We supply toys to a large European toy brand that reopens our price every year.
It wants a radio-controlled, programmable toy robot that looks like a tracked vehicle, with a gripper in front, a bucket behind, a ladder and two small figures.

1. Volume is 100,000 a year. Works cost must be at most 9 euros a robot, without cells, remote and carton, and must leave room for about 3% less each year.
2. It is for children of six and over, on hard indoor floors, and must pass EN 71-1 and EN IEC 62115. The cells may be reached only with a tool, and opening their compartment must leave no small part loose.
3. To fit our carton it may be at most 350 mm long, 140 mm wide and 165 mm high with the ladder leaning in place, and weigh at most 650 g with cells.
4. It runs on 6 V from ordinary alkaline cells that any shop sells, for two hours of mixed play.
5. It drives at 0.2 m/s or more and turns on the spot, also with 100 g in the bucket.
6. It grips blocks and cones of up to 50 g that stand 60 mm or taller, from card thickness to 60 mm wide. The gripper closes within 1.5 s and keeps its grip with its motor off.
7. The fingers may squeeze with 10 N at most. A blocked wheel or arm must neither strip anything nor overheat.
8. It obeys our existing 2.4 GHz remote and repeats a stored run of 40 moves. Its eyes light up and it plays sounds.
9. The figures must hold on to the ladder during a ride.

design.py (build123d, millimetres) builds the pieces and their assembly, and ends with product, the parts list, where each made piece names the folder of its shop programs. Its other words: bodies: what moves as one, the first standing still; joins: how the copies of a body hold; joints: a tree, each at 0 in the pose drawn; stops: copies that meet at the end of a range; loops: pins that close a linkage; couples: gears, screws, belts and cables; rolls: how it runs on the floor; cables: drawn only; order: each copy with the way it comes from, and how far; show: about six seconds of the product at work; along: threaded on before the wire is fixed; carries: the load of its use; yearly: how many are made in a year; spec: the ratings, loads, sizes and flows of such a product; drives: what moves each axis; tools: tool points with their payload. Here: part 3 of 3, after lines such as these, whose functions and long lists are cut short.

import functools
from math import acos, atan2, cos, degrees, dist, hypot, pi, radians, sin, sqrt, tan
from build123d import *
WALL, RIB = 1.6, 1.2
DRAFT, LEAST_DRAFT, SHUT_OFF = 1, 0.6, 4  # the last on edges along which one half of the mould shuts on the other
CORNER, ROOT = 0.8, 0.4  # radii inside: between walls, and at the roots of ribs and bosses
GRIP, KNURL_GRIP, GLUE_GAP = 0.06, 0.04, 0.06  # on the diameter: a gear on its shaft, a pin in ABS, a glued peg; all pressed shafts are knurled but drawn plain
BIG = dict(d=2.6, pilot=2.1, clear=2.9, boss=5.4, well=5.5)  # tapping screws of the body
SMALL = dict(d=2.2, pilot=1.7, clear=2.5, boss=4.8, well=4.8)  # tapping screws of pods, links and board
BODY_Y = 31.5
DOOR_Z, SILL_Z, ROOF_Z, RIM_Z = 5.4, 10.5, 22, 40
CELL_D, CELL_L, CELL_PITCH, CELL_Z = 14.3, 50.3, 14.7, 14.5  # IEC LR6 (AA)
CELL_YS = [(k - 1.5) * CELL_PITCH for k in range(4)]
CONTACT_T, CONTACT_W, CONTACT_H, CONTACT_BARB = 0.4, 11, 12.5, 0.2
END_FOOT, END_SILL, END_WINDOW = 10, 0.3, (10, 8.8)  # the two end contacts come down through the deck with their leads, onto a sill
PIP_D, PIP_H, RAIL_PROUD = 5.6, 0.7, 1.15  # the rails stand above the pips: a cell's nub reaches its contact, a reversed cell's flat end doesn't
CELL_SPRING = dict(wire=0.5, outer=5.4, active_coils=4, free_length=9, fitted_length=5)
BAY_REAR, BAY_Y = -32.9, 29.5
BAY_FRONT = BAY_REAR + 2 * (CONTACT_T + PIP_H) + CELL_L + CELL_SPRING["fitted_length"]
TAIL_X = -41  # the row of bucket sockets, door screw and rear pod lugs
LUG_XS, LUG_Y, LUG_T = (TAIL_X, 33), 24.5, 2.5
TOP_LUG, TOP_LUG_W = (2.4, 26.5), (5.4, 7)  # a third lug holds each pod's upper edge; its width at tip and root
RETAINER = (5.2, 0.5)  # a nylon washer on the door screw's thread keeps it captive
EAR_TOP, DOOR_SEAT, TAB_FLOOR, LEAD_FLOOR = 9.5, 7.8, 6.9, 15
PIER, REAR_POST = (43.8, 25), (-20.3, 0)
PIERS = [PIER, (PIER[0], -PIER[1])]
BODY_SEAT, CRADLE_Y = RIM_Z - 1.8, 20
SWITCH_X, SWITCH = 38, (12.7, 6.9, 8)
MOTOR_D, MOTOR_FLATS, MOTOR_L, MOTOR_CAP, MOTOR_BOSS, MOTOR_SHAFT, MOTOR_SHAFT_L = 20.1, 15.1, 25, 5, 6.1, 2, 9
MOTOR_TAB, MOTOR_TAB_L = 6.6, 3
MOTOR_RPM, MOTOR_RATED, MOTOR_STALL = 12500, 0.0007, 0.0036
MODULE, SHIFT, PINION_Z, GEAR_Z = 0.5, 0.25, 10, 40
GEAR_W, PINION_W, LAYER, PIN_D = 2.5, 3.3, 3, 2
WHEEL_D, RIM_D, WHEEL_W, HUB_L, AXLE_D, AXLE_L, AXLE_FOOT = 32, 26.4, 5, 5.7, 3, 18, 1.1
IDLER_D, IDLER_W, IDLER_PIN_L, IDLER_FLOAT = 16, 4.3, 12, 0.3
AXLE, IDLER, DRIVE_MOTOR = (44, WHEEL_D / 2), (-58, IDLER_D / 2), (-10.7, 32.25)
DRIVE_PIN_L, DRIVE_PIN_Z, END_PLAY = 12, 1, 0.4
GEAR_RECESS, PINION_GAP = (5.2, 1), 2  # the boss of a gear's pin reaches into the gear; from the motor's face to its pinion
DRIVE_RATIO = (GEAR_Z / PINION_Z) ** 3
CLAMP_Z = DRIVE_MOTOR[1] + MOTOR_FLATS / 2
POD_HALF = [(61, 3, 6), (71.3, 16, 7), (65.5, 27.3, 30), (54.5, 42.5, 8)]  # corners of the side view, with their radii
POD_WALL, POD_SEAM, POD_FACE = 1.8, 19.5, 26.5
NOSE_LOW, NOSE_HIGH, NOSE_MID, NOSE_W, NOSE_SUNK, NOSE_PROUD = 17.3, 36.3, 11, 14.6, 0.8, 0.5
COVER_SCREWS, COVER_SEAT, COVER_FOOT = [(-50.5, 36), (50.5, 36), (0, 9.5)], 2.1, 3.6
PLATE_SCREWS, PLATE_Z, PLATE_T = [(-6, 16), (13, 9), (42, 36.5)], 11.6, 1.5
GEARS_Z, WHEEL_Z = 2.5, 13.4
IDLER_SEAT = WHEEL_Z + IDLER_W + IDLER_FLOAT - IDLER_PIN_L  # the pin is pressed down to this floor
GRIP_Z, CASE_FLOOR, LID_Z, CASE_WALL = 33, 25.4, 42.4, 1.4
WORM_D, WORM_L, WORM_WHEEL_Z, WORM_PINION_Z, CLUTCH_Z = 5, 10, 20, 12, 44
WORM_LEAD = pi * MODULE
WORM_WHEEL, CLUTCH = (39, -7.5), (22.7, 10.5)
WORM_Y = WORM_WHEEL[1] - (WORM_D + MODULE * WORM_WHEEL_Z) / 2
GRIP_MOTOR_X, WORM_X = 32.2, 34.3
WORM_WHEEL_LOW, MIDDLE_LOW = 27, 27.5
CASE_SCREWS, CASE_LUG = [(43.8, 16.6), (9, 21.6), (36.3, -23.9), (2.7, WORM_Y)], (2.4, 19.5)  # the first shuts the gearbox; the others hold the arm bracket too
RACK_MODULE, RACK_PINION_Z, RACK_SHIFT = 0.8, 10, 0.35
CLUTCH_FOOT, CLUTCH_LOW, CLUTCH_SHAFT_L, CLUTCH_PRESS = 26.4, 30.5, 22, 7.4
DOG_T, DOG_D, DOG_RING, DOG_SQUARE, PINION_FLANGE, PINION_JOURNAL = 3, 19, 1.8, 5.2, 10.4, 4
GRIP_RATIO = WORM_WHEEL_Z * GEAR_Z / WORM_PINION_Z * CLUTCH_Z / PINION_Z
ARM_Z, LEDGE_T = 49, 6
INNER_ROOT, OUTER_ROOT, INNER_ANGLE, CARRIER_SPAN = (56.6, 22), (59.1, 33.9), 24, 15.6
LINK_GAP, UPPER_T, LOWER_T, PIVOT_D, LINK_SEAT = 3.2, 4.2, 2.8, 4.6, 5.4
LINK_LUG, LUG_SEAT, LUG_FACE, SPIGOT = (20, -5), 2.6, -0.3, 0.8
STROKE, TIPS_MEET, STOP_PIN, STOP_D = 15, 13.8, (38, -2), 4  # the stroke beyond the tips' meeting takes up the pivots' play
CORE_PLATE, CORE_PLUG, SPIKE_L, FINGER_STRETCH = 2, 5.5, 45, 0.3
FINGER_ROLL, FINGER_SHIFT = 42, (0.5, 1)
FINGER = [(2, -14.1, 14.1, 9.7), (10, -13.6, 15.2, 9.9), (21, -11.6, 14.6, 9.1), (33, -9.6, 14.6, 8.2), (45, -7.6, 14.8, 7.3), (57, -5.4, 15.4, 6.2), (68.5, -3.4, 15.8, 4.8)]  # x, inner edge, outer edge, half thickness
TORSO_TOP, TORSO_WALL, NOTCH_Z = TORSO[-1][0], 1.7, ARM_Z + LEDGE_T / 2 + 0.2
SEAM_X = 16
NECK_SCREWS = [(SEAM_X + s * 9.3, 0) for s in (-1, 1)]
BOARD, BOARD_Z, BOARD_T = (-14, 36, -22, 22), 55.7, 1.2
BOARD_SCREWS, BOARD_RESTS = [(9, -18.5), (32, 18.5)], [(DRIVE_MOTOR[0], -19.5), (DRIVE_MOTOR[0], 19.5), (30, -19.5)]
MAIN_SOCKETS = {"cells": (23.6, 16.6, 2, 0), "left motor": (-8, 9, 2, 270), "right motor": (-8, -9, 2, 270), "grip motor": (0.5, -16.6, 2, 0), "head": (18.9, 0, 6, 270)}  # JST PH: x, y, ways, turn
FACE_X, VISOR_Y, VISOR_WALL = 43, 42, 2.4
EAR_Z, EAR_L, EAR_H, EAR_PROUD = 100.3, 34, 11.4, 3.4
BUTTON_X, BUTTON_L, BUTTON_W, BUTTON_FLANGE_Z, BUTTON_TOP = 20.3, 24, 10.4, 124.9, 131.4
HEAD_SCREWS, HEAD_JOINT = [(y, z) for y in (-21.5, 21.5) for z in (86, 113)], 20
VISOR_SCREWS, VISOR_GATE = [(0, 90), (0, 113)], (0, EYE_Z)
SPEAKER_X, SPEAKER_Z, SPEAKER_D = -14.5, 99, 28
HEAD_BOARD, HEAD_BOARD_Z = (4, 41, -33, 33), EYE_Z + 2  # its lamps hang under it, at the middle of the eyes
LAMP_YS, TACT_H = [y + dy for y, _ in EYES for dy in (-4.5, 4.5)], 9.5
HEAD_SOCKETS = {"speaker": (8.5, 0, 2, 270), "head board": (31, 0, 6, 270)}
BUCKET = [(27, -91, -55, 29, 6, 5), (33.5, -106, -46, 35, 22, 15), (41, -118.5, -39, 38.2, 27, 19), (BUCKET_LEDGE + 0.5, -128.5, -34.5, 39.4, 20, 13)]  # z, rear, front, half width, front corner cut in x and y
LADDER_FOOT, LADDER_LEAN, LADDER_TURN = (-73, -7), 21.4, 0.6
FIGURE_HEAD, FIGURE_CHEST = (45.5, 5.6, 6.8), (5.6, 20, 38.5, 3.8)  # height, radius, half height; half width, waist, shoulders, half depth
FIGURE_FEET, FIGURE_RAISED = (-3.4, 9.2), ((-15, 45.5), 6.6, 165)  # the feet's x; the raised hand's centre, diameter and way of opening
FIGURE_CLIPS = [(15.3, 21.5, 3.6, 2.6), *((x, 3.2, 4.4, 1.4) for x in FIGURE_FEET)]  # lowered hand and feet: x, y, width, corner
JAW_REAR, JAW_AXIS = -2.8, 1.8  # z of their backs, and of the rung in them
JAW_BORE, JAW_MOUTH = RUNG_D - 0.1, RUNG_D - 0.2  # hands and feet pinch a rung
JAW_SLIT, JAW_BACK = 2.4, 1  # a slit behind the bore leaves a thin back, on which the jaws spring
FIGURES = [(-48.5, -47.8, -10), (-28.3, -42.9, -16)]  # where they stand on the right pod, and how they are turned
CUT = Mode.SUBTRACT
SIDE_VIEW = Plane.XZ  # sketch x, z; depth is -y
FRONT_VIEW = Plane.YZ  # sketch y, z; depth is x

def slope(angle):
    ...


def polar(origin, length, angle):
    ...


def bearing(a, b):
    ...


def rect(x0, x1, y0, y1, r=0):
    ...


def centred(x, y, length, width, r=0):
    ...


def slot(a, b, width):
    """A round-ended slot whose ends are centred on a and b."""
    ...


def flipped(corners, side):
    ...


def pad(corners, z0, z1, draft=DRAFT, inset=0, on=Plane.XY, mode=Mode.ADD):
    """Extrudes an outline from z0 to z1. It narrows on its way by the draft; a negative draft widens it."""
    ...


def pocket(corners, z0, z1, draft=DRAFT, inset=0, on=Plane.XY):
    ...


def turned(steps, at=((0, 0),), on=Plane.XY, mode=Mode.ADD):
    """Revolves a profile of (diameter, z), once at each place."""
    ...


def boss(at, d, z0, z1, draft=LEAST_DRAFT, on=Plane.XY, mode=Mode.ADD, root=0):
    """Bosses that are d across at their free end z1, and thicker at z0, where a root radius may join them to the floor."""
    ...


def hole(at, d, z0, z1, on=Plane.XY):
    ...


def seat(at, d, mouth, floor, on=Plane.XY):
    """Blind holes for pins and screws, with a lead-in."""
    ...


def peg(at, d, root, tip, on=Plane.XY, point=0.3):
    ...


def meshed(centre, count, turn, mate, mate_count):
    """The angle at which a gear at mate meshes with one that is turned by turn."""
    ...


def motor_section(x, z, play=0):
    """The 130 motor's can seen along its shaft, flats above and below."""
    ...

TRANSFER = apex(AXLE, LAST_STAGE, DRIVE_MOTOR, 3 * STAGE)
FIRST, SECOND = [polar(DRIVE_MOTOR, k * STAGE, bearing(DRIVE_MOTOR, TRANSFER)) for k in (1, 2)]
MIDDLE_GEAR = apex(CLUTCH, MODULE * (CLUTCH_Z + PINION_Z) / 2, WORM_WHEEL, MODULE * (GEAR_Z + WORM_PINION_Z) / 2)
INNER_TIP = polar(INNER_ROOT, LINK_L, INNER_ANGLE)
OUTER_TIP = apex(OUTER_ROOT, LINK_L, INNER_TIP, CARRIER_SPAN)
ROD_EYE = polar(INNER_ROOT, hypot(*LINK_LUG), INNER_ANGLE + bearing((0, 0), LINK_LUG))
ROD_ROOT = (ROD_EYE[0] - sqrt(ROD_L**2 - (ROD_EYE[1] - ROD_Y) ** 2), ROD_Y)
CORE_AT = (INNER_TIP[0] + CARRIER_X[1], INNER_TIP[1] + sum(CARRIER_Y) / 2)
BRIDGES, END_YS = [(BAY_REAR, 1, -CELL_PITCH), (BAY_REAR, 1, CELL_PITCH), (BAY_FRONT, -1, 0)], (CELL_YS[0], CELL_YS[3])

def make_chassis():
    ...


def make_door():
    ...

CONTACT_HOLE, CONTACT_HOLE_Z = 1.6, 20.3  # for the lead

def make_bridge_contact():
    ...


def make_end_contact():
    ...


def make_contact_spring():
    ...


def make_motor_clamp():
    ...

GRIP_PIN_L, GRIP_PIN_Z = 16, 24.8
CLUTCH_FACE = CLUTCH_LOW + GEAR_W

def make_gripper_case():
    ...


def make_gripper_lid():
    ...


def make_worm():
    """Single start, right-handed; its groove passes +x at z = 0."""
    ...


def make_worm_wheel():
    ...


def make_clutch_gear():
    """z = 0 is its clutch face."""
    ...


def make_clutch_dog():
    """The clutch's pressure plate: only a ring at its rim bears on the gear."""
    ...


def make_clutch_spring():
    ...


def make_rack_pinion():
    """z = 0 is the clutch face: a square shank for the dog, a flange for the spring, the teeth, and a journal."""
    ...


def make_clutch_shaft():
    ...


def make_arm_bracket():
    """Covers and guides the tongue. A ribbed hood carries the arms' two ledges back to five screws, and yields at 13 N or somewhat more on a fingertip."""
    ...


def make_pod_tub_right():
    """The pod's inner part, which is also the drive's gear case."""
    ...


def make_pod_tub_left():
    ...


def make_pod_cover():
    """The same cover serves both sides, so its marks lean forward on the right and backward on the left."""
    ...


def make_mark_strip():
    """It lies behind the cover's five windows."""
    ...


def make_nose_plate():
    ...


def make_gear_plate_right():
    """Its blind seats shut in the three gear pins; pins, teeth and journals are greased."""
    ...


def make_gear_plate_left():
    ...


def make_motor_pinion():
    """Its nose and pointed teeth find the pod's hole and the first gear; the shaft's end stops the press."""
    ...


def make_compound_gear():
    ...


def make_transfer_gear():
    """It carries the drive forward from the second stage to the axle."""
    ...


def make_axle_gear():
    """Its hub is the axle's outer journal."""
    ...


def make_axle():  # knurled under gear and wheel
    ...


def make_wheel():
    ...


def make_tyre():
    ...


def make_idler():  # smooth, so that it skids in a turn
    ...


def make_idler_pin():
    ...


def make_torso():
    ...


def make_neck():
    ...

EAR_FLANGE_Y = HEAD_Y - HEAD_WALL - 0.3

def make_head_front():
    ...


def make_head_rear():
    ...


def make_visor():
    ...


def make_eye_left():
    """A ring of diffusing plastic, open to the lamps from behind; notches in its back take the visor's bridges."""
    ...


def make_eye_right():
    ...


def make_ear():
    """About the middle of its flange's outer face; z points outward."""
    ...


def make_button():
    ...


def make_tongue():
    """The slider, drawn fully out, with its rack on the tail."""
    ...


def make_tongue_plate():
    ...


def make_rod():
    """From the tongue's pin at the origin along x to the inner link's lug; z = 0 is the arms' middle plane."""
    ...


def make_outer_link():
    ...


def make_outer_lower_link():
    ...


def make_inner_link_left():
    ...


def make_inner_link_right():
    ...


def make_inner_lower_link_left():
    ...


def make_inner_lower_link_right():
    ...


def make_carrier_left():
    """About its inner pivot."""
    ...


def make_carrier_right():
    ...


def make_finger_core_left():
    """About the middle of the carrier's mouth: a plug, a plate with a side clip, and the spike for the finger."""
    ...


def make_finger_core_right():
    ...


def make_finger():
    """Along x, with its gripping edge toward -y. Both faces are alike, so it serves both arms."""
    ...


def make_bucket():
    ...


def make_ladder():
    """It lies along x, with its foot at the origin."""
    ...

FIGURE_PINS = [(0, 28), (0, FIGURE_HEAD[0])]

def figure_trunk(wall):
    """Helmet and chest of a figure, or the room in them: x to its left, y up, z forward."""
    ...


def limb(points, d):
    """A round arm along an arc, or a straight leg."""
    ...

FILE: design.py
def jaw_slit(y):
    """The slit's side view, from the rung's axis back; its walls lean, as the mould shuts along them."""
    floor = JAW_REAR + JAW_BACK
    side = [(JAW_SLIT / 2, JAW_AXIS, 0), (JAW_SLIT / 2 - (JAW_AXIS - floor) * slope(SHUT_OFF), floor, CORNER)]
    return [(y + dy, z, r) for dy, z, r in side] + [(y - dy, z, r) for dy, z, r in side[::-1]]


def make_figure_front():
    """Its hands and feet are clips for the ladder's rungs."""
    (high, r, _), (half, waist, _, deep) = FIGURE_HEAD, FIGURE_CHEST
    (raised, ring, way), feet = FIGURE_RAISED, FIGURE_FEET
    with BuildPart() as figure:
        limb([(1.5 - half, 35), (-11, 37.3), (-14.3, 43.2)], 3.3)
        limb([(half - 1.5, 35.6), (11.6, 31), (15.1, 23.8)], 3.3)
        limb([(-2.5, waist + 1), (feet[0], 5.4)], 4.2)
        limb([(2, waist + 1.2), (feet[1] - 0.3, 5.4)], 4.2)
        turned([(ring - 1, -1.8), (ring, -1.3), (ring, 1.3), (ring - 1, 1.8)], [raised])
        hole([raised], JAW_BORE, -3, 3)
        pocket(slot(raised, polar(raised, 5, way), JAW_MOUTH), -3, 3, 0)
        pocket(slot(raised, polar(raised, JAW_BACK + JAW_SLIT / 2 - ring / 2, way), JAW_SLIT), -3, 3, 0)
        for x, y, width, corner in FIGURE_CLIPS:
            with BuildPart():
                for reach in (-5, 5):
                    pad(centred(x, y, width, 10), 0, reach, 2)
                pad(rect(y - 3.2, y + 3.2, JAW_REAR, 4.2, corner), x - width, x + width, 0, on=FRONT_VIEW, mode=Mode.INTERSECT)
            hole([(y, JAW_AXIS)], JAW_BORE, x - 3, x + 3, FRONT_VIEW)
            pocket(rect(y - JAW_MOUTH / 2, y + JAW_MOUTH / 2, JAW_AXIS, 5), x - 3, x + 3, 0, on=FRONT_VIEW)
            pocket(jaw_slit(y), x - 3, x + 3, 0, on=FRONT_VIEW)
        pocket([(-half + 0.6, waist, 1.6), (half - 0.6, waist, 1.6), (half, 38.5, 2.4), (-half, 38.5, 2.4)], 0, -5, 0, inset=-0.1)
        add(figure_trunk(0).split(Plane.XY, Keep.TOP))
        pad(centred(0, high + 0.3, 6.6, 5.4, 2.4), 3, r + 0.3, 15)  # the helmet's window
        pad(centred(0, 32, 5.6, 5, 0.8), deep - 1, deep + 0.5, 10)  # chest pack
        pad(centred(0, waist + 3, 7.6, 1.6, 0.3), deep - 1, deep + 0.4, 10)  # belt
        with BuildPart(mode=CUT):
            add(figure_trunk(1.3))
            boss(FIGURE_PINS, 4.2, r, -r, mode=CUT)
            split(bisect_by=Plane.XY)
        seat(FIGURE_PINS, 2, 0, 2.6)
    return figure.part


def make_figure_back():
    with BuildPart() as back:
        add(figure_trunk(0).split(Plane.XY, Keep.BOTTOM))
        with BuildPart(mode=CUT):
            add(figure_trunk(1.3))
            boss(FIGURE_PINS, 2.8, -FIGURE_HEAD[1], FIGURE_HEAD[1], mode=CUT)
        peg(FIGURE_PINS, 2 - GLUE_GAP, 0, 2.2)
    return back.part


# ======== Boards ========
BOARD_HOLE, BOARD_CORNER, HEAD_BOARD_NOTCH = 2.4, 2, (3, 1.5)


def make_main_board():
    with BuildPart() as board:
        pad(rect(*BOARD, BOARD_CORNER), 0, BOARD_T, 0)
        hole(BOARD_SCREWS, BOARD_HOLE, 0, BOARD_T)
    return board.part


def head_board_outline():
    """Two notches in its front edge take the webs of the front shell."""
    (x0, x1, _, half), (deep, wide) = HEAD_BOARD, HEAD_BOARD_NOTCH
    y = HEAD_SCREWS[-1][0]
    side = [(x1, y - wide, 0), (x1 - deep - 0.1, y - wide, 0.8), (x1 - deep - 0.1, y + wide, 0.8), (x1, y + wide, 0), (x1, half, BOARD_CORNER), (x0, half, BOARD_CORNER)]
    return side + flipped(side, -1)[::-1]


def make_head_board():
    with BuildPart() as board:
        pad(head_board_outline(), 0, BOARD_T, 0)
    return board.part


# ======== Bought parts ========
def make_screw(size, length):
    """Pan-head tapping screw with a cross recess."""
    d = size["d"]
    with BuildPart() as screw:
        turned([(0.2 * d, -length), (d, 0.8 * d - length), (d, 0), (1.9 * d, 0), (1.9 * d, 0.48 * d), (1.27 * d, 0.83 * d)])
        for across in (centred(0, 0, d, 0.22 * d), centred(0, 0, 0.22 * d, d)):
            pocket(across, 0.83 * d, 0.4 * d, 5)
    return screw.part


def make_retainer():
    with BuildPart() as washer:
        turned([(RETAINER[0], 0), RETAINER])
        hole([(0, 0)], BIG["d"], 0, RETAINER[1])
    return washer.part


def make_dowel(length):
    with BuildPart() as dowel:
        turned([(PIN_D - 0.4, 0), (PIN_D, 0.2), (PIN_D, length - 0.2), (PIN_D - 0.4, length)])
    return dowel.part


def make_cell():
    with BuildPart() as cell:
        turned([(CELL_D - 0.8, 0), (CELL_D, 0.5), (CELL_D, CELL_L - 1.7), (CELL_D - 0.8, CELL_L - 1.2), (5.1, CELL_L - 1.2), (5.1, CELL_L)])
    return cell.part


def make_motor():
    with BuildPart() as motor:
        extrude(motor_section(0, 0), MOTOR_CAP - MOTOR_L, dir=(0, 0, 1))
        fillet(motor.faces().sort_by(Axis.Z)[-1].edges(), 0.9)
        extrude(Pos(0, 0, -MOTOR_L) * motor_section(0, 0).scale(0.95), MOTOR_CAP, dir=(0, 0, 1))  # end cap
        turned([(MOTOR_BOSS, -MOTOR_L - 1.5), (MOTOR_BOSS, 1.6)])
        hole([(0, 0)], MOTOR_SHAFT + 0.04, -2.6, 2)
        for side in (-1, 1):
            pad(centred(side * MOTOR_TAB, 0, 0.4, 2), -MOTOR_L, -MOTOR_L - MOTOR_TAB_L, 0)
    return motor.part


def make_motor_shaft():
    with BuildPart() as shaft:
        turned([(MOTOR_SHAFT, -2.5), (MOTOR_SHAFT, MOTOR_SHAFT_L - 0.2), (MOTOR_SHAFT - 0.4, MOTOR_SHAFT_L)])
    return shaft.part


def make_speaker_basket():
    with BuildPart() as basket:
        turned([(12.5, -5), (13.5, -4.5), (13.5, -3.1), (22.8, -3.1), (23.4, -1.1), (SPEAKER_D, -1.1), (SPEAKER_D, 0)])
        turned([(22, -2.6), (22.4, -0.6), (24, -0.6), (24, 0)], mode=CUT)
        hole([polar((0, 0), 8.9, 60 * k) for k in range(6)], 2.2, -4, -2)
        pad(centred(0, -8.9, 5.1, 3.6), -3.1, -3.7, 0)  # solder pads
    return basket.part


def make_speaker_cone():
    line = [(23.96, -0.6), (22.4, -0.6), (20.4, -0.4), (18.4, -0.6), (9.7, -2), (5, -1.1), (0.5, -0.8)]
    with BuildPart() as cone:
        turned([(d, z + 0.25) for d, z in line[::-1]] + line)
    return cone.part


SWITCH_PIN, SWITCH_TRAVEL = 4.7, 4

def make_slide_switch():
    with BuildPart() as body:
        pad(centred(0, 0, SWITCH[0], SWITCH[1]), 0, SWITCH[2], 0)
        pocket(centred(0, 0, 4.2 + SWITCH_TRAVEL, 3.2), SWITCH[2] - 1, SWITCH[2], 0)
        for k in (-1, 0, 1):
            pad(centred(k * SWITCH_PIN, 0, 1.2, 0.4), 0, -3.2, 0)
    return body.part


def make_slide_switch_lever():
    with BuildPart() as lever:
        pad(centred(-SWITCH_TRAVEL / 2, 0, 4, 3), SWITCH[2] - 0.95, SWITCH[2] + 4, 0)
    return lever.part


PH_PITCH, PH_HIGH, PH_MATED, PH_SHIFT = 2, 6, 8, -0.55  # JST PH, top entry


def plug_section(ways):
    return centred(0, PH_SHIFT, PH_PITCH * ways + 0.9, 3.3)


def make_socket(ways):
    with BuildPart() as socket:
        pad(centred(0, PH_SHIFT, PH_PITCH * ways + 1.9, 4.5), 0, PH_HIGH, 0)
        pocket(plug_section(ways), 1.2, PH_HIGH, 0)
        pocket(centred(0, 1.5, 1.3, 2), 2.5, PH_HIGH, 0)  # keyway
    return socket.part


def make_plug(ways):
    with BuildPart() as plug:
        pad(plug_section(ways), 1.2, PH_MATED, 0, inset=-0.02)
        pad(centred(0, PH_SHIFT, PH_PITCH * ways + 1.8, 4.5), PH_HIGH + 0.5, PH_MATED, 0)
        pad(centred(0, 1.2, 1, 1), 3, PH_MATED, 0)  # key
    return plug.part


TACT_TRAVEL = 0.25


def make_tact_switch():
    with BuildPart() as body:
        pad(centred(0, 0, 6, 6), 0, 3.5, 0)
        hole([(0, 0)], 3.7, 2.2, 3.5)
        for y in (-2.25, 2.25):
            pad(centred(0, y, 9, 0.7), 0, 0.3, 0)
    return body.part


def make_tact_switch_plunger():
    with BuildPart() as plunger:
        turned([(3.5, 2.7), (3.5, TACT_H - 0.15), (3.2, TACT_H)])
    return plunger.part


# ======== Where the pieces lie ========
LEFT, RIGHT = 1, -1
SIDES = (LEFT, RIGHT)
UPSIDE_DOWN = Rot(180, 0, 0)


def pod(side, at=(0, 0), z=0, turn=0):
    """A place in a pod, from its x and height in the robot, its distance from the pod's inner face, and a gear's angle."""
    face = Plane((0, side * BODY_Y, 0), x_dir=(-side, 0, 0), z_dir=(0, side, 0))
    return face.location * Location((-side * at[0], at[1], z), (0, 0, -side * turn))


def arm(side, at, turn=0):
    return Location((at[0], side * at[1], ARM_Z), (0, 0, side * turn))


def upright(at, z, turn=0):
    return Location((*at, z), (0, 0, turn))


def forward(x, at, turn=0):
    return FRONT_VIEW.location * Location((*at, x), (0, 0, turn))


TRANSFER_TURN = meshed(AXLE, GEAR_Z, 0, TRANSFER, GEAR_Z)
SECOND_TURN = meshed(TRANSFER, GEAR_Z, TRANSFER_TURN, SECOND, PINION_Z)
FIRST_TURN = meshed(SECOND, GEAR_Z, SECOND_TURN, FIRST, PINION_Z)
PINION_TURN = meshed(FIRST, GEAR_Z, FIRST_TURN, DRIVE_MOTOR, PINION_Z)
CLUTCH_TURN = -90
MIDDLE_TURN = meshed(CLUTCH, CLUTCH_Z, CLUTCH_TURN, MIDDLE_GEAR, PINION_Z)
WHEEL_TURN = meshed(MIDDLE_GEAR, GEAR_Z, MIDDLE_TURN, WORM_WHEEL, WORM_PINION_Z)
WORM_TURN = -360 * (WORM_WHEEL[0] - WORM_X) / WORM_LEAD - (WHEEL_TURN + 90) * WORM_WHEEL_Z
OUTER_ANGLE, ROD_ANGLE = bearing(OUTER_ROOT, OUTER_TIP), bearing(ROD_ROOT, ROD_EYE)
SWITCH_AT = Location((SWITCH_X, 0, SILL_Z + WALL + SWITCH[2]), (0, 0, 90)) * UPSIDE_DOWN
TACT_AT = Pos(BUTTON_X, 0, HEAD_BOARD_Z + BOARD_T)
SPEAKER_AT = forward(SPEAKER_X, (0, SPEAKER_Z)) * Rot(0, 180, 0)
LADDER_AT = Location((*LADDER_FOOT, BUCKET[0][0] + 1.58 + 3), (0, 0, LADDER_TURN)) * Rot(0, LADDER_LEAN - 90, 0) * Pos(-3, 0, 0)


def cell_at(k):
    """The cells lie head to tail; the minus end stands on a spring."""
    reach = CONTACT_T + PIP_H + CELL_SPRING["fitted_length"]
    return forward(BAY_REAR + reach, (CELL_YS[k], CELL_Z)) if k % 2 else forward(BAY_FRONT - reach, (CELL_YS[k], CELL_Z)) * UPSIDE_DOWN


def bridge_at(x, way, y):
    return forward(x, (y, ROOF_Z)) * Rot(0, 0 if way > 0 else 180, 0)


def finger_at(side):
    return arm(side, CORE_AT) * Pos(CORE_PLATE, side * FINGER_SHIFT[0], FINGER_SHIFT[1]) * Rot(-FINGER_ROLL if side == LEFT else 180 + FINGER_ROLL, 0, 0)


def figure_at(x, y, turn):
    top = POD_HALF[-1][1] - (BODY_Y + POD_SEAM + y) * slope(DRAFT)
    return Location((x, y, top), (-DRAFT, 0, turn)) * SIDE_VIEW.location


SOCKETS = {name: upright((x, y), BOARD_Z + BOARD_T, turn) for name, (x, y, _, turn) in MAIN_SOCKETS.items()}
SOCKETS |= {name: upright((x, y), HEAD_BOARD_Z, turn) * UPSIDE_DOWN for name, (x, y, _, turn) in HEAD_SOCKETS.items()}
PAIR_SOCKETS, HEAD_LEAD_SOCKETS = [[SOCKETS[name] for name, place in (MAIN_SOCKETS | HEAD_SOCKETS).items() if place[2] == ways] for ways in (2, 6)]


def link_screws(side):
    return [arm(side, at) * Pos(0, 0, -depth) * UPSIDE_DOWN for at, depth in ((INNER_ROOT, LINK_SEAT), (INNER_TIP, LINK_SEAT), (ROD_EYE, LUG_SEAT), (OUTER_ROOT, LINK_SEAT), (OUTER_TIP, LINK_SEAT))]


if __name__ == "__main__":
    pod_cover, mark_strip, nose_plate = make_pod_cover(), make_mark_strip(), make_nose_plate()
    motor, motor_shaft, motor_pinion, compound_gear, axle_gear = make_motor(), make_motor_shaft(), make_motor_pinion(), make_compound_gear(), make_axle_gear()
    axle, wheel, tyre, idler, idler_pin = make_axle(), make_wheel(), make_tyre(), make_idler(), make_idler_pin()
    bridge_contact, end_contact, contact_spring, cell = make_bridge_contact(), make_end_contact(), make_contact_spring(), make_cell()
    rod, outer_link, outer_lower_link, finger = make_rod(), make_outer_link(), make_outer_lower_link(), make_finger()
    ear, figure_front, figure_back = make_ear(), make_figure_front(), make_figure_back()
    socket_2, plug_2, socket_6, plug_6 = make_socket(2), make_plug(2), make_socket(6), make_plug(6)
    transfer_gear, short_pin, long_pin = make_transfer_gear(), make_dowel(DRIVE_PIN_L), make_dowel(GRIP_PIN_L)
    screw_8, screw_12, screw_18, small_screw_8 = make_screw(BIG, 8), make_screw(BIG, 12), make_screw(BIG, 18), make_screw(SMALL, 8)
    assembly = Compound(children=[
        Location() * make_chassis(),  # Chassis-1
        Location() * make_door(),  # Battery door-1
        upright((TAIL_X, 0), DOOR_SEAT) * UPSIDE_DOWN * screw_8,  # Door screw-1
        upright((TAIL_X, 0), EAR_TOP - RETAINER[1]) * make_retainer(),  # Screw retainer-1
        *[bridge_at(*place) * bridge_contact for place in BRIDGES],  # Bridge contact
        *[forward(BAY_FRONT, (y, END_FOOT)) * UPSIDE_DOWN * end_contact for y in END_YS],  # End contact
        *[cell_at(k) * UPSIDE_DOWN * contact_spring for k in range(4)],  # Contact spring
        *[cell_at(k) * cell for k in range(4)],  # Cell
        SWITCH_AT * make_slide_switch(),  # Power switch-1
        SWITCH_AT * make_slide_switch_lever(),  # Power switch lever-1
        *[place * motor for place in (pod(LEFT, DRIVE_MOTOR), pod(RIGHT, DRIVE_MOTOR), forward(GRIP_MOTOR_X, (WORM_Y, GRIP_Z)))],  # Motor
        *[place * motor_shaft for place in (pod(LEFT, DRIVE_MOTOR), pod(RIGHT, DRIVE_MOTOR), forward(GRIP_MOTOR_X, (WORM_Y, GRIP_Z)))],  # Motor shaft
        Location() * make_motor_clamp(),  # Motor clamp-1
        upright((DRIVE_MOTOR[0], 0), CLAMP_Z + WALL) * screw_8,  # Clamp screw-1
        pod(LEFT) * make_pod_tub_left(),  # Pod tub left-1
        pod(RIGHT) * make_pod_tub_right(),  # Pod tub right-1
        *[pod(side) * pod_cover for side in SIDES],  # Pod cover
        *[pod(side) * mark_strip for side in SIDES],  # Mark strip
        *[Pos(0, shift, 0) * pod(RIGHT) * nose_plate for shift in (2 * (BODY_Y + NOSE_MID), 0)],  # Nose plate
        pod(LEFT) * make_gear_plate_left(),  # Gear plate left-1
        pod(RIGHT) * make_gear_plate_right(),  # Gear plate right-1
        *[pod(side, DRIVE_MOTOR, PINION_GAP, PINION_TURN) * motor_pinion for side in SIDES],  # Motor pinion
        *[pod(side, at, z, turn) * compound_gear for side in SIDES for at, z, turn in ((FIRST, GEARS_Z, FIRST_TURN), (SECOND, GEARS_Z + LAYER, SECOND_TURN))],  # Compound gear
        *[pod(side, TRANSFER, GEARS_Z + 2 * LAYER, TRANSFER_TURN) * transfer_gear for side in SIDES],  # Transfer gear
        *[pod(side, at, DRIVE_PIN_Z) * short_pin for side in SIDES for at in (FIRST, SECOND, TRANSFER)],  # Drive gear pin
        *[pod(side, AXLE, GEARS_Z + 2 * LAYER) * axle_gear for side in SIDES],  # Axle gear
        *[pod(side, AXLE, AXLE_FOOT) * axle for side in SIDES],  # Axle
        *[pod(side, AXLE, WHEEL_Z) * wheel for side in SIDES],  # Wheel
        *[pod(side, AXLE, WHEEL_Z) * tyre for side in SIDES],  # Tyre
        *[pod(side, IDLER, WHEEL_Z + IDLER_FLOAT / 2) * idler for side in SIDES],  # Idler
        *[pod(side, IDLER, IDLER_SEAT + IDLER_PIN_L) * UPSIDE_DOWN * idler_pin for side in SIDES],  # Idler pin
        *[pod(side, at, PLATE_Z + PLATE_T) * small_screw_8 for side in SIDES for at in PLATE_SCREWS],  # Plate screw
        *[pod(side, at, COVER_SEAT) * UPSIDE_DOWN * small_screw_8 for side in SIDES for at in COVER_SCREWS],  # Cover screw
        *[upright((x, side * LUG_Y), SILL_Z - LUG_T) * UPSIDE_DOWN * screw_8 for side in SIDES for x in LUG_XS],  # Pod screw
        *[upright((TOP_LUG[0], side * TOP_LUG[1]), RIM_Z) * small_screw_8 for side in SIDES],  # Pod top screw
        Location() * make_gripper_case(),  # Gripper case-1
        Location() * make_gripper_lid(),  # Gripper lid-1
        forward(WORM_X, (WORM_Y, GRIP_Z), WORM_TURN) * make_worm(),  # Worm-1
        upright(WORM_WHEEL, WORM_WHEEL_LOW, WHEEL_TURN) * make_worm_wheel(),  # Worm wheel-1
        upright(MIDDLE_GEAR, MIDDLE_LOW, MIDDLE_TURN) * compound_gear,  # Compound gear-5
        *[upright(at, GRIP_PIN_Z) * long_pin for at in (WORM_WHEEL, MIDDLE_GEAR)],  # Gripper gear pin
        upright(CLUTCH, CLUTCH_FOOT) * make_clutch_shaft(),  # Clutch shaft-1
        upright(CLUTCH, CLUTCH_FACE, CLUTCH_TURN) * make_clutch_gear(),  # Clutch gear-1
        upright(CLUTCH, CLUTCH_FACE, CLUTCH_TURN) * make_clutch_dog(),  # Clutch dog-1
        upright(CLUTCH, CLUTCH_FACE + DOG_T) * make_clutch_spring(),  # Clutch spring-1
        upright(CLUTCH, CLUTCH_FACE, CLUTCH_TURN) * make_rack_pinion(),  # Rack pinion-1
        Location() * make_arm_bracket(),  # Arm bracket-1
        *[upright(at, LID_Z + WALL) * screw_18 for at in CASE_SCREWS],  # Gearbox screw
        upright(CASE_LUG, GRIP_Z) * screw_8,  # Lug screw-1
        Location() * make_tongue(),  # Tongue-1
        Location() * make_tongue_plate(),  # Tongue plate-1
        *[arm(side, ROD_ROOT, ROD_ANGLE) * rod for side in SIDES],  # Rod
        arm(LEFT, INNER_ROOT, INNER_ANGLE) * make_inner_link_left(),  # Inner link left-1
        arm(RIGHT, INNER_ROOT, INNER_ANGLE) * make_inner_link_right(),  # Inner link right-1
        arm(LEFT, INNER_ROOT, INNER_ANGLE) * make_inner_lower_link_left(),  # Inner lower link left-1
        arm(RIGHT, INNER_ROOT, INNER_ANGLE) * make_inner_lower_link_right(),  # Inner lower link right-1
        *[arm(side, OUTER_ROOT, OUTER_ANGLE) * outer_link for side in SIDES],  # Outer link
        *[arm(side, OUTER_ROOT, OUTER_ANGLE) * outer_lower_link for side in SIDES],  # Outer lower link
        *[place * small_screw_8 for side in SIDES for place in link_screws(side)],  # Link screw
        arm(LEFT, INNER_TIP) * make_carrier_left(),  # Carrier left-1
        arm(RIGHT, INNER_TIP) * make_carrier_right(),  # Carrier right-1
        arm(LEFT, CORE_AT) * make_finger_core_left(),  # Finger core left-1
        arm(RIGHT, CORE_AT) * make_finger_core_right(),  # Finger core right-1
        *[finger_at(side) * finger for side in SIDES],  # Finger
        Pos(0, 0, BOARD_Z) * make_main_board(),  # Main board-1
        *[upright(at, BOARD_Z + BOARD_T) * small_screw_8 for at in BOARD_SCREWS],  # Board screw
        *[place * socket_2 for place in PAIR_SOCKETS],  # Socket 2
        *[place * plug_2 for place in PAIR_SOCKETS],  # Plug 2
        *[place * socket_6 for place in HEAD_LEAD_SOCKETS],  # Socket 6
        *[place * plug_6 for place in HEAD_LEAD_SOCKETS],  # Plug 6
        Location() * make_torso(),  # Torso-1
        *[upright(at, BODY_SEAT) * UPSIDE_DOWN * screw_12 for at in PIERS + [REAR_POST]],  # Body screw
        Location() * make_neck(),  # Neck-1
        *[upright(at, TORSO_TOP - TORSO_WALL) * UPSIDE_DOWN * screw_8 for at in NECK_SCREWS],  # Neck screw
        Location() * make_head_front(),  # Head front-1
        Location() * make_head_rear(),  # Head rear-1
        *[forward(HEAD_JOINT - WALL, at) * UPSIDE_DOWN * screw_8 for at in HEAD_SCREWS],  # Head screw
        Location() * make_visor(),  # Visor-1
        *[forward(FACE_X - WALL, at) * UPSIDE_DOWN * screw_8 for at in VISOR_SCREWS],  # Visor screw
        Location() * make_eye_left(),  # Eye left-1
        Location() * make_eye_right(),  # Eye right-1
        *[pod(side, (SEAM_X, EAR_Z), EAR_FLANGE_Y - BODY_Y) * ear for side in SIDES],  # Ear
        Location() * make_button(),  # Head button-1
        Pos(0, 0, HEAD_BOARD_Z) * make_head_board(),  # Head board-1
        TACT_AT * make_tact_switch(),  # Head switch-1
        TACT_AT * make_tact_switch_plunger(),  # Head switch plunger-1
        SPEAKER_AT * make_speaker_basket(),  # Speaker-1
        SPEAKER_AT * make_speaker_cone(),  # Speaker cone-1
        Location() * make_bucket(),  # Bucket-1
        LADDER_AT * make_ladder(),  # Ladder-1
        *[figure_at(*place) * figure_front for place in FIGURES],  # Figure front
        *[figure_at(*place) * figure_back for place in FIGURES],  # Figure back
    ])


# ======== The product ========
LIME, DARK, GREY, WHITE, BLUE = "#8fe00a plastic", "#474a54 plastic", "#a8a8b0 plastic", "#eeeee6 plastic", "#27a8f0 plastic"
POM = "acetal (POM)"
MOTOR_NAME = "small brushed DC motor 130, 6 V, 12500 rpm, knurled shaft"
SWITCH_NAME = "slide switch SPDT, 12.7 x 6.9, 4 mm travel, lever 4"
TACT_NAME = "tactile switch 6 x 6 x 9.5, surface mount, 1.6 N"
SPEAKER_NAME = "small loudspeaker 28 x 5, 32 ohm, 0.5 W"
MADE = {
    ("ABS", LIME): ["Torso", "Neck", "Head front", "Head rear", "Bucket", "Mark strip", "Nose plate"],
    ("PC/ABS", LIME): ["Arm bracket"],  # tough, so that an overloaded arm bends before it cracks
    ("ABS", DARK): ["Chassis", "Battery door", "Pod tub left", "Pod tub right", "Pod cover", "Visor", "Ear", "Wheel", "Motor clamp"],
    ("ABS", GREY): ["Tongue", "Tongue plate", "Rod", "Inner link left", "Inner link right", "Inner lower link left", "Inner lower link right", "Outer link", "Outer lower link",
                    "Carrier left", "Carrier right", "Finger core left", "Finger core right", "Ladder", "Figure front", "Figure back", "Gripper case", "Gripper lid"],
    ("PC", BLUE): ["Eye left", "Eye right", "Head button"],
    (POM, WHITE): ["Compound gear", "Transfer gear", "Worm", "Clutch dog", "Rack pinion", "Gear plate left", "Gear plate right"],
    (POM, DARK): ["Idler"],
    ("PA6", WHITE): ["Motor pinion", "Axle gear", "Worm wheel", "Clutch gear"],
    ("TPE", "#15171f plastic"): ["Finger", "Tyre"],
    ("cold-heading steel C10C", "zinc steel"): ["Axle", "Idler pin", "Clutch shaft"],
    ("steel DC01", "nickel"): ["Bridge contact", "End contact"],
    ("stainless steel 304", "stainless steel"): ["Clutch spring"],
    ("spring steel", "nickel"): ["Contact spring"],
    ("FR4", "green"): ["Main board", "Head board"],
}
SCREWS = {
    "2.6x8": ["Door screw", "Clamp screw", "Pod screw", "Lug screw", "Neck screw", "Head screw", "Visor screw"],
    "2.6x12": ["Body screw"],
    "2.6x18": ["Gearbox screw"],
    "2.2x8": ["Plate screw", "Board screw", "Cover screw", "Pod top screw", "Link screw"],
}
PIECES = {name: {"folder": name.lower().replace(" ", "_"), "material": material, "finish": finish} for (material, finish), names in MADE.items() for name in names}
PIECES |= {name: {"bought": f"TAPPING {size}"} for size, names in SCREWS.items() for name in names}
for ways in (2, 6):
    PIECES[f"Socket {ways}"] = {"bought": f"connector header JST B{ways}B-PH-K, 2 A", "material": "pa6", "finish": WHITE, "grams": 0.06 * ways}
    PIECES[f"Plug {ways}"] = {"bought": f"connector plug JST PHR-{ways} with crimp contacts, 2 A", "material": "pa6", "finish": WHITE, "grams": 0.06 * ways}
PIECES |= {
    "Screw retainer": {"bought": "nylon screw retaining washer for 2.6 mm, 5.2 x 0.5", "material": "pa6", "finish": WHITE, "grams": 0.01},  # its bore grips the thread; drawn at the major diameter
    "Drive gear pin": {"bought": "ISO2338 2x12"},
    "Gripper gear pin": {"bought": "ISO2338 2x16"},
    "Cell": {"bought": "CELL AA", "grams": 23.5},
    "Motor": {"bought": MOTOR_NAME, "material": "steel", "finish": "zinc steel", "grams": 16.6},
    "Motor shaft": {"bought": MOTOR_NAME, "material": "steel", "finish": "steel", "grams": 0.27},
    "Power switch": {"bought": SWITCH_NAME, "material": "zinc steel", "finish": "zinc steel", "grams": 1.54},
    "Power switch lever": {"bought": SWITCH_NAME, "material": "pom", "finish": "black plastic", "grams": 0.3},
    "Head switch": {"bought": TACT_NAME, "material": "pa6", "finish": "black plastic", "grams": 0.25},
    "Head switch plunger": {"bought": TACT_NAME, "material": "pom", "finish": "grey plastic", "grams": 0.09},
    "Speaker": {"bought": SPEAKER_NAME, "material": "zinc steel", "finish": "zinc steel", "grams": 5.3},
    "Speaker cone": {"bought": SPEAKER_NAME, "material": "polyester film", "finish": "black", "grams": 0.16, "flexible": True},
}


def copies(name, first, last=None):
    return [f"{name}-{k}" for k in range(first, (last or first) + 1)]


def put(names, way, travel=40):
    return {"put": names if isinstance(names, list) else [names], "from": list(way), "travel": travel}


def hinge(name, on, at, axis, **more):
    return {"name": name, "type": "hinge", "on": on, "moves": name, "at": list(at), "axis": list(axis), **more}


def couple(follows, drive, ratio, follower, driver):
    return {"follows": follows, "drive": drive, "ratio": ratio, "between": [follower, driver]}


UP, DOWN, AHEAD, BEHIND, ACROSS = (0, 0, 1), (0, 0, -1), (1, 0, 0), (-1, 0, 0), (0, 1, 0)
bodies = {
    "body": ["Chassis-1"],
    "tongue": ["Tongue-1", "Tongue plate-1"],
    "clutch": ["Clutch shaft-1", "Clutch gear-1", "Clutch dog-1", "Clutch spring-1", "Rack pinion-1"],  # under overload the gear slips under the dog and turns on the shaft; one body
    "middle gear": ["Compound gear-5"],
    "worm wheel": ["Worm wheel-1"],
    "grip rotor": ["Motor shaft-3", "Worm-1"],
    "power lever": ["Power switch lever-1"],
    "button": ["Head button-1", "Head switch plunger-1"],  # the button stands on the plunger, whose own dome lifts both
}
joints = [
    {"name": "grip", "type": "slide", "on": "body", "moves": "tongue", "at": [ROD_ROOT[0], 0, ARM_Z], "axis": list(BEHIND), "range": [0, STROKE]},
    hinge("clutch", "body", (*CLUTCH, GRIP_Z), UP),
    hinge("middle gear", "body", (*MIDDLE_GEAR, GRIP_Z), UP),
    hinge("worm wheel", "body", (*WORM_WHEEL, GRIP_Z), UP),
    hinge("grip rotor", "body", (GRIP_MOTOR_X, WORM_Y, GRIP_Z), AHEAD),
    {"name": "power", "type": "slide", "on": "body", "moves": "power lever", "at": [SWITCH_X, 0, SILL_Z], "axis": list(ACROSS), "range": [0, SWITCH_TRAVEL], "holds_by": ["Power switch-1", "Power switch lever-1"]},
    {"name": "button", "type": "slide", "on": "body", "moves": "button", "at": [BUTTON_X, 0, BUTTON_TOP], "axis": list(DOWN), "range": [0, TACT_TRAVEL], "holds_by": ["Head switch-1", "Head switch plunger-1"]},
]
couples = [
    couple("clutch", "grip", -degrees(2 / (RACK_MODULE * RACK_PINION_Z)), "Rack pinion-1", "Tongue-1"),
    couple("middle gear", "clutch", -CLUTCH_Z / PINION_Z, "Compound gear-5", "Clutch gear-1"),
    couple("worm wheel", "middle gear", -GEAR_Z / WORM_PINION_Z, "Worm wheel-1", "Compound gear-5"),
    couple("grip rotor", "worm wheel", -WORM_WHEEL_Z, "Worm-1", "Worm wheel-1"),
]
SPUR_LOSS = 0.9**4  # four moulded meshes
GRIP_SPEED = MOTOR_RPM / 60 / GRIP_RATIO * pi * RACK_MODULE * RACK_PINION_Z
drives = [{"joint": "grip", "by": ["Motor-3", "Motor shaft-3"], "rated": 11, "peak": 14, "speed": round(GRIP_SPEED)}]  # the clutch sets the force; there is no brake, the worm locks itself
joins = [
    ["Worm-1", "Motor shaft-3", "press"], ["Rack pinion-1", "Clutch shaft-1", "press"], ["Tongue plate-1", "Tongue-1", "glue"],
    *[[plate, "Chassis-1", "press"] for plate in copies("Bridge contact", 1, 3) + copies("End contact", 1, 2)],
    *[[f"Contact spring-{k + 1}", plate, "solder"] for k, plate in enumerate(["End contact-1", "Bridge contact-1", "Bridge contact-3", "Bridge contact-2"])],
    ["Power switch-1", "Chassis-1", "glue"], ["Speaker-1", "Head rear-1", "glue"], ["Head switch-1", "Head board-1", "solder"],
    *[[socket, "Main board-1", "solder"] for socket in copies("Socket 2", 1, 4) + ["Socket 6-1"]], *[[socket, "Head board-1", "solder"] for socket in ("Socket 2-5", "Socket 6-2")],
    *[[f"Plug {ways}-{k + 1}", f"Socket {ways}-{k + 1}", "press"] for ways, count in ((2, 5), (6, 2)) for k in range(count)],  # held by the plug's own detent
    ["Eye left-1", "Visor-1", "glue"], ["Eye right-1", "Visor-1", "glue"], ["Bucket-1", "Chassis-1", "snap"],
    ["Head button-1", "Head switch plunger-1", "rests"], ["Ladder-1", "Bucket-1", "rests"], ["Ladder-1", "Head rear-1", "rests"],
    # The figures are loose toys that only stand on the pod; for a ride they are clipped to the ladder, and that is plugged into the bucket.
    *[[f"Figure back-{k}", f"Figure front-{k}", "glue"] for k in (1, 2)], *[[f"Figure front-{k}", "Pod tub right-1", "rests"] for k in (1, 2)],
]
loops, pod_steps, link_steps, finger_steps, tools = [], [], [], [], []
for n, side, name in ((1, LEFT, "left"), (2, RIGHT, "right")):
    out, inward = (0, side, 0), (0, -side, 0)
    tub, first, second, core = f"Pod tub {name}-1", f"Compound gear-{2 * n - 1}", f"Compound gear-{2 * n}", f"Finger core {name}-1"
    inner, lower, carrier, screws = f"Inner link {name}-1", f"Inner lower link {name}-1", f"Carrier {name}-1", copies("Link screw", 5 * n - 4, 5 * n)
    bodies |= {
        f"{name} wheel": [f"Axle-{n}", f"Axle gear-{n}", f"Wheel-{n}", f"Tyre-{n}"],
        f"{name} transfer gear": [f"Transfer gear-{n}"],
        f"{name} second gear": [second],
        f"{name} first gear": [first],
        f"{name} rotor": [f"Motor shaft-{n}", f"Motor pinion-{n}"],
        f"{name} idler": [f"Idler-{n}"],
        f"{name} rod": [f"Rod-{n}"],
        f"{name} inner link": [inner, lower, *screws[:3]],
        f"{name} outer link": [f"Outer link-{n}", f"Outer lower link-{n}", *screws[3:]],
        f"{name} finger": [carrier, core, f"Finger-{n}"],
    }
    for part, (x, z), depth in (("wheel", AXLE, WHEEL_Z + WHEEL_W / 2), ("idler", IDLER, WHEEL_Z + IDLER_W / 2), ("transfer gear", TRANSFER, 10), ("second gear", SECOND, 7), ("first gear", FIRST, 4), ("rotor", DRIVE_MOTOR, 0)):
        joints.append(hinge(f"{name} {part}", "body", (x, side * (BODY_Y + depth), z), ACROSS))
    for part, on, (x, y) in (("inner link", "body", INNER_ROOT), ("outer link", "body", OUTER_ROOT), ("finger", f"{name} inner link", INNER_TIP), ("rod", "tongue", ROD_ROOT)):
        joints.append(hinge(f"{name} {part}", on, (x, side * y, ARM_Z), UP))
    for a, b, (x, y) in (("rod", "inner link", ROD_EYE), ("outer link", "finger", OUTER_TIP)):
        loops.append({"between": [f"{name} {a}", f"{name} {b}"], "at": [x, side * y, ARM_Z], "axis": list(UP)})
    couples.append(couple(f"{name} transfer gear", f"{name} wheel", -1, f"Transfer gear-{n}", f"Axle gear-{n}"))
    train = [("transfer gear", f"Transfer gear-{n}"), ("second gear", second), ("first gear", first), ("rotor", f"Motor pinion-{n}")]
    couples += [couple(f"{name} {b}", f"{name} {a}", -GEAR_Z / PINION_Z, fast, slow) for (a, slow), (b, fast) in zip(train, train[1:])]
    drives.append({"joint": f"{name} wheel", "by": [f"Motor-{n}", f"Motor shaft-{n}"], "rated": round(MOTOR_RATED * DRIVE_RATIO * SPUR_LOSS, 3),
                   "peak": round(MOTOR_STALL * DRIVE_RATIO * SPUR_LOSS, 3), "speed": round(MOTOR_RPM * 6 / DRIVE_RATIO)})
    tools.append({"on": f"Finger-{n}", "at": list(tuple((finger_at(side) * Pos(FINGER[-2][0], FINGER[-2][1], 0)).position)), "payload_kg": 0.025})
    joins += [[a, b, "press"] for a, b in (
        (f"Motor pinion-{n}", f"Motor shaft-{n}"), (f"Axle gear-{n}", f"Axle-{n}"), (f"Wheel-{n}", f"Axle-{n}"), (f"Tyre-{n}", f"Wheel-{n}"), (f"Idler pin-{n}", tub),
        (f"Finger-{n}", core))]
    joins += [[core, carrier, "snap"], [f"Nose plate-{n}", tub, "glue"], [f"Mark strip-{n}", f"Pod cover-{n}", "glue"]]
    pod_steps += [
        {"group": f"{name} axle", "steps": [{"put": [f"Axle-{n}"]}, put(f"Axle gear-{n}", out)]},
        {"group": f"{name} wheel", "steps": [{"put": [f"Wheel-{n}"]}, put(f"Tyre-{n}", out)]},
        {"group": f"{name} cover", "steps": [{"put": [f"Pod cover-{n}"]}, put(f"Mark strip-{n}", inward)]},
        {"group": f"{name} pod", "steps": [
            {"put": [tub]}, put(f"Nose plate-{n}", AHEAD), put(copies("Drive gear pin", 3 * n - 2, 3 * n), out), put(first, out), put(second, out), put(f"Transfer gear-{n}", out), put(f"@{name} axle", out),
            put(f"Gear plate {name}-1", out), put(copies("Plate screw", 3 * n - 2, 3 * n), out), put(f"@{name} wheel", out), put(f"Idler-{n}", out), put(f"Idler pin-{n}", out),
            put(f"@{name} cover", out), put(copies("Cover screw", 3 * n - 2, 3 * n), inward)]},
        put(f"@{name} pod", out), put(copies("Pod screw", 2 * n - 1, 2 * n), DOWN), put(f"Pod top screw-{n}", UP),
    ]
    link_steps += [put(f"Outer link-{n}", UP), put(carrier, DOWN), put(inner, UP), put([lower, f"Outer lower link-{n}"], DOWN), put(screws, DOWN)]
    finger_steps += [{"group": f"{name} finger", "steps": [{"put": [core]}, put(f"Finger-{n}", AHEAD, 70)]}, put(f"@{name} finger", AHEAD)]

# Leads are soldered to their parts on the bench and go in with them. The end contacts and the switch are one harness, which is dropped in from above.
# The head lead has a plug at each end, and its upper one passes through the neck; the speaker is plugged into the head board. The steps list the plugs but not their wires
order = [
    {"put": ["Chassis-1"]},
    *[step for k, (plate, way) in enumerate([("End contact-1", BEHIND), ("Bridge contact-1", AHEAD), ("Bridge contact-3", BEHIND), ("Bridge contact-2", AHEAD)])
      for step in ({"group": f"contact {k + 1}", "steps": [{"put": [plate]}, put(f"Contact spring-{k + 1}", way)]}, put(f"@contact {k + 1}", DOWN if k else UP))],
    put("End contact-2", UP),
    put(["Power switch-1", "Power switch lever-1"], UP),
    *[{"group": f"motor {n}", "steps": [{"put": [f"Motor-{n}", f"Motor shaft-{n}"]}, put(on_shaft, way)]}
      for n, on_shaft, way in ((1, "Motor pinion-1", ACROSS), (2, "Motor pinion-2", (0, -1, 0)), (3, "Worm-1", AHEAD))],
    put("@motor 1", UP), put("@motor 2", UP), put("Motor clamp-1", UP), put("Clamp screw-1", UP),
    *pod_steps,
    {"group": "clutch", "steps": [{"put": ["Clutch shaft-1"]}, *[put(piece, UP) for piece in ("Clutch gear-1", "Clutch dog-1", "Clutch spring-1", "Rack pinion-1")]]},
    {"group": "arms", "steps": [{"put": ["Arm bracket-1"]}, put("Tongue-1", DOWN), put(copies("Rod", 1, 2), DOWN), put("Tongue plate-1", DOWN), *link_steps]},
    {"group": "gripper", "steps": [
        {"put": ["Gripper case-1"]}, put(copies("Gripper gear pin", 1, 2), UP), put("Compound gear-5", UP), put("Worm wheel-1", UP), put("@clutch", UP), put("@motor 3", UP),
        put("Gripper lid-1", UP), put("Gearbox screw-1", UP), put("@arms", UP), put(copies("Gearbox screw", 2, 4), UP)]},
    {"group": "main board", "steps": [{"put": ["Main board-1"]}, put(copies("Socket 2", 1, 4) + ["Socket 6-1"], UP)]},
    put("@gripper", UP), put("Lug screw-1", UP), put("@main board", UP), put(copies("Board screw", 1, 2), UP), put(copies("Plug 2", 1, 4) + ["Plug 6-1"], UP),
    {"group": "torso", "steps": [{"put": ["Torso-1"]}, put("Neck-1", UP), put(copies("Neck screw", 1, 2), DOWN)]},
    put("@torso", UP), put(copies("Body screw", 1, 3), DOWN, 50),
    {"group": "visor", "steps": [{"put": ["Visor-1"]}, put(["Eye left-1", "Eye right-1"], AHEAD)]},
    {"group": "head board", "steps": [{"put": ["Head board-1"]}, put(["Head switch-1", "Head switch plunger-1"], UP), put(["Socket 2-5", "Socket 6-2"], DOWN)]},
    {"group": "face", "steps": [
        {"put": ["Head front-1"]}, put("@visor", AHEAD), put(copies("Visor screw", 1, 2), BEHIND),
        {"put": ["Head button-1"], "path": [[0, 0, -8], [-40, 0, 0]]}, put("@head board", BEHIND, 50), put(copies("Ear", 1, 2), BEHIND)]},
    {"group": "head rear", "steps": [{"put": ["Head rear-1"]}, put(["Speaker-1", "Speaker cone-1"], AHEAD, 50)]},
    put("@face", AHEAD, 60), *[{"put": [plug], "path": [[0, 0, -7], [-70, 0, 0]]} for plug in ("Plug 6-2", "Plug 2-5")], put("@head rear", BEHIND, 60), put(copies("Head screw", 1, 4), BEHIND, 70),
    *finger_steps,

    put("Bucket-1", UP, 12),
    {"group": "door", "steps": [{"put": ["Battery door-1"]}, put("Screw retainer-1", UP)]},
    put(copies("Cell", 1, 4), DOWN), {"put": ["@door"], "path": [[-2.2, 0, 0], [0, 0, -30]]}, put("Door screw-1", DOWN),
    {"put": ["Ladder-1"], "path": [[-10, 0, 10], [0, 0, 130]]},
    *[step for k in (2, 1) for step in ({"group": f"figure {k}", "steps": [{"put": [f"Figure front-{k}"]}, put(f"Figure back-{k}", tuple(-(figure_at(*FIGURES[k - 1]).z_axis.direction)))]}, put(f"@figure {k}", (0, -1, 0.1)))],
]


def lead(colour, *corners):
    """A stranded wire along these corners, with round bends."""
    points, through = [Vector(corner) for corner in corners], []
    stations = [(points[0], points[1] - points[0])]
    for before, here, after in zip(points, points[1:], points[2:]):
        into, out = (here - before).normalized(), (after - here).normalized()
        reach = WIRE_BEND * slope(into.get_angle(out) / 2)
        stations += [(here - into * reach, into), (here + out * reach, out)]
    for at, way in stations + [(points[-1], points[-1] - points[-2])]:
        if not through or (at - Vector(through[-1][1])).length > 0.3:
            through.append(["body", [round(c, 2) for c in at], [round(c, 3) for c in way.normalized()]])
    return {"d": WIRE_D, "finish": f"{colour} plastic", "through": through}


def plug_way(name, k, ways=2):
    """Where the wire of one way leaves its plug."""
    return tuple((SOCKETS[name] * Pos((k - (ways - 1) / 2) * PH_PITCH, 0, PH_MATED)).position)


def over_the_edge(name, k, dx, dy):
    """The last corners of a lead that comes up beside the main board and bows over into its plug."""
    x, y, z = plug_way(name, k)
    return (x + dx, y + dy, z + WIRE_BEND), (x, y, z + WIRE_BEND), (x, y, z)


# 6 V rail: four AA cells, through the slide switch and a 1.5 A resettable fuse on the main board; 0.9 A running, 1.6 A at most, on 2 A plugs and 24 AWG.
#   A diode behind the fuse trips it if the supply is reversed.
#   It feeds two DRV8847 double bridges (1 A each, 2 A peak). Three reach the two drive motors and the gripper's by a pair of leads each; the voice chip
#   switches the fourth, which drives the speaker both ways (180 mA peak). The six-core head lead takes that pair, and five lamps (45 mA) that a transistor switches.
#   A motor runs on 0.25 A and stalls at 0.8 A. A common 0.1 ohm shunt makes the bridges chop at 1.5 A together, and lets the controller
#   cut a stall after a second. Should that fail, a resettable fuse in each motor's lead holds 0.3 A and trips at 0.6 A.
#   A 100 nF capacitor across each motor's socket quiets its brushes.
# 3.3 V rail: a regulator on the main board, 250 mA. It feeds the controller, the 2.4 GHz receiver and the voice chip.
#   The head button pulls an input of the controller low, by the head lead. The slide switch is the stop: it cuts all three drives.
# There are no encoders or brakes: moves are timed, and worm and clutch hold the grip. All leads but the cells' are 26 AWG
WIRE_D, WIRE_BEND = 1, 3.1
LUG_Z, PIN_Z = CONTACT_HOLE_Z, SILL_Z + WALL + SWITCH[2] + 1.7
cables = [
    lead("red", (BAY_FRONT, CELL_YS[3], LUG_Z), (28.2, CELL_YS[3], LUG_Z), (28.2, SWITCH_PIN, PIN_Z), (SWITCH_X - 0.2, SWITCH_PIN, PIN_Z)),
    lead("red", (SWITCH_X + 0.2, 0, PIN_Z), (43, 0, PIN_Z), (43, 9, PIN_Z), (36.8, 18, PIN_Z), (36.8, 27, PIN_Z), (36.8, 27, 40), (24.6, 27, 53), (24.6, 26.6, 60), *over_the_edge("cells", 1, 0, 5)),
    lead("black", (BAY_FRONT, CELL_YS[0], LUG_Z), (29.3, CELL_YS[0], LUG_Z), (29.3, -10, 16.5), (29.3, 27.3, 16.5), (29.3, 27.3, 40), (22.6, 27, 50), (22.6, 26.6, 60), *over_the_edge("cells", 0, 0, 5)),
]
for name, side in (("left motor", LEFT), ("right motor", RIGHT)):
    (x, z), y = DRIVE_MOTOR, side * (BODY_Y - MOTOR_L - MOTOR_TAB_L / 2)
    for colour, k, start in (("red", side == LEFT, [(x - MOTOR_TAB, y, z + 1), (x - MOTOR_TAB, y, 46)]), ("black", side == RIGHT, [(x + MOTOR_TAB, y, z + 1), (x + MOTOR_TAB, y, 47)])):
        bow = over_the_edge(name, k, -7, 0)
        cables.append(lead(colour, *start, (*bow[0][:2], 52), *bow))
for colour, k, y, z, round_the_column in (("red", 0, WORM_Y + MOTOR_TAB, 37.5, [(-2.2, -10, 41.5), (-2.2, -19, 46)]), ("black", 1, WORM_Y - MOTOR_TAB, 42, [])):
    x, bow = GRIP_MOTOR_X - MOTOR_L - 2.6, over_the_edge("grip motor", k, 0, -6.6)
    cables.append(lead(colour, (x, y, GRIP_Z + 1), (x, y, z), *round_the_column, (*bow[0][:2], 51), *bow))
for k in range(2):
    x, y, z = plug_way("speaker", k)
    slack = [(x, y, 85), (x, 16 * y, 85), (1, 16 * y, 85), (1, 16 * y, 98), (-6, 16 * y, 98), (-6, 16 * y, SPEAKER_Z - 8.9)]  # lets the rear shell lie beside the head
    cables.append(lead("white", (x, y, z), *slack, (-6, 1.6 * y, SPEAKER_Z - 8.9), (SPEAKER_X + 3.7, 1.6 * y, SPEAKER_Z - 8.9)))
for k, colour in enumerate(("yellow", "black", "blue", "red", "white", "white")):
    x, y, z = plug_way("head", k, 6)
    end = plug_way("head board", k, 6)
    cables.append(lead(colour, (x, y, z), (x, y, 91), (x + 6.2, y, 91), (x + 6.2, y, 83), (x + 15, y, 83), (end[0], y, 89), end))
product = {
    "name": "Programmable gripper robot",
    "yearly": 100000,
    "pieces": PIECES,
    "bodies": bodies,
    "joins": joins,
    "joints": joints,
    "stops": [{"joint": "grip", "at": at, "between": ["Tongue-1", "Arm bracket-1"]} for at in (0, STROKE)],
    "loops": loops,
    "couples": couples,
    "drives": drives,
    "tools": tools,
    "rolls": {"along": list(AHEAD), "wheels": [["left wheel", "Tyre-1"], ["right wheel", "Tyre-2"], ["left idler", "Idler-1"], ["right idler", "Idler-2"]]},
    "cables": cables,
    "order": order,
    "carries": [{"on": ["Bucket-1"], "newtons": 1}],
    "show": [
        {"move": {"power": SWITCH_TRAVEL}, "seconds": 0.3},
        {"light": True, "seconds": 0.4},
        {"move": {"roll": 120}, "seconds": 1.4},
        {"move": {"grip": TIPS_MEET}, "seconds": 1.2},
        {"move": {"roll": 0}, "seconds": 1.4},
        {"move": {"grip": 0}, "seconds": 1.2},
    ],
    "spec": {"grams": 540, "volts": 6, "size": [320, None, None]},
}
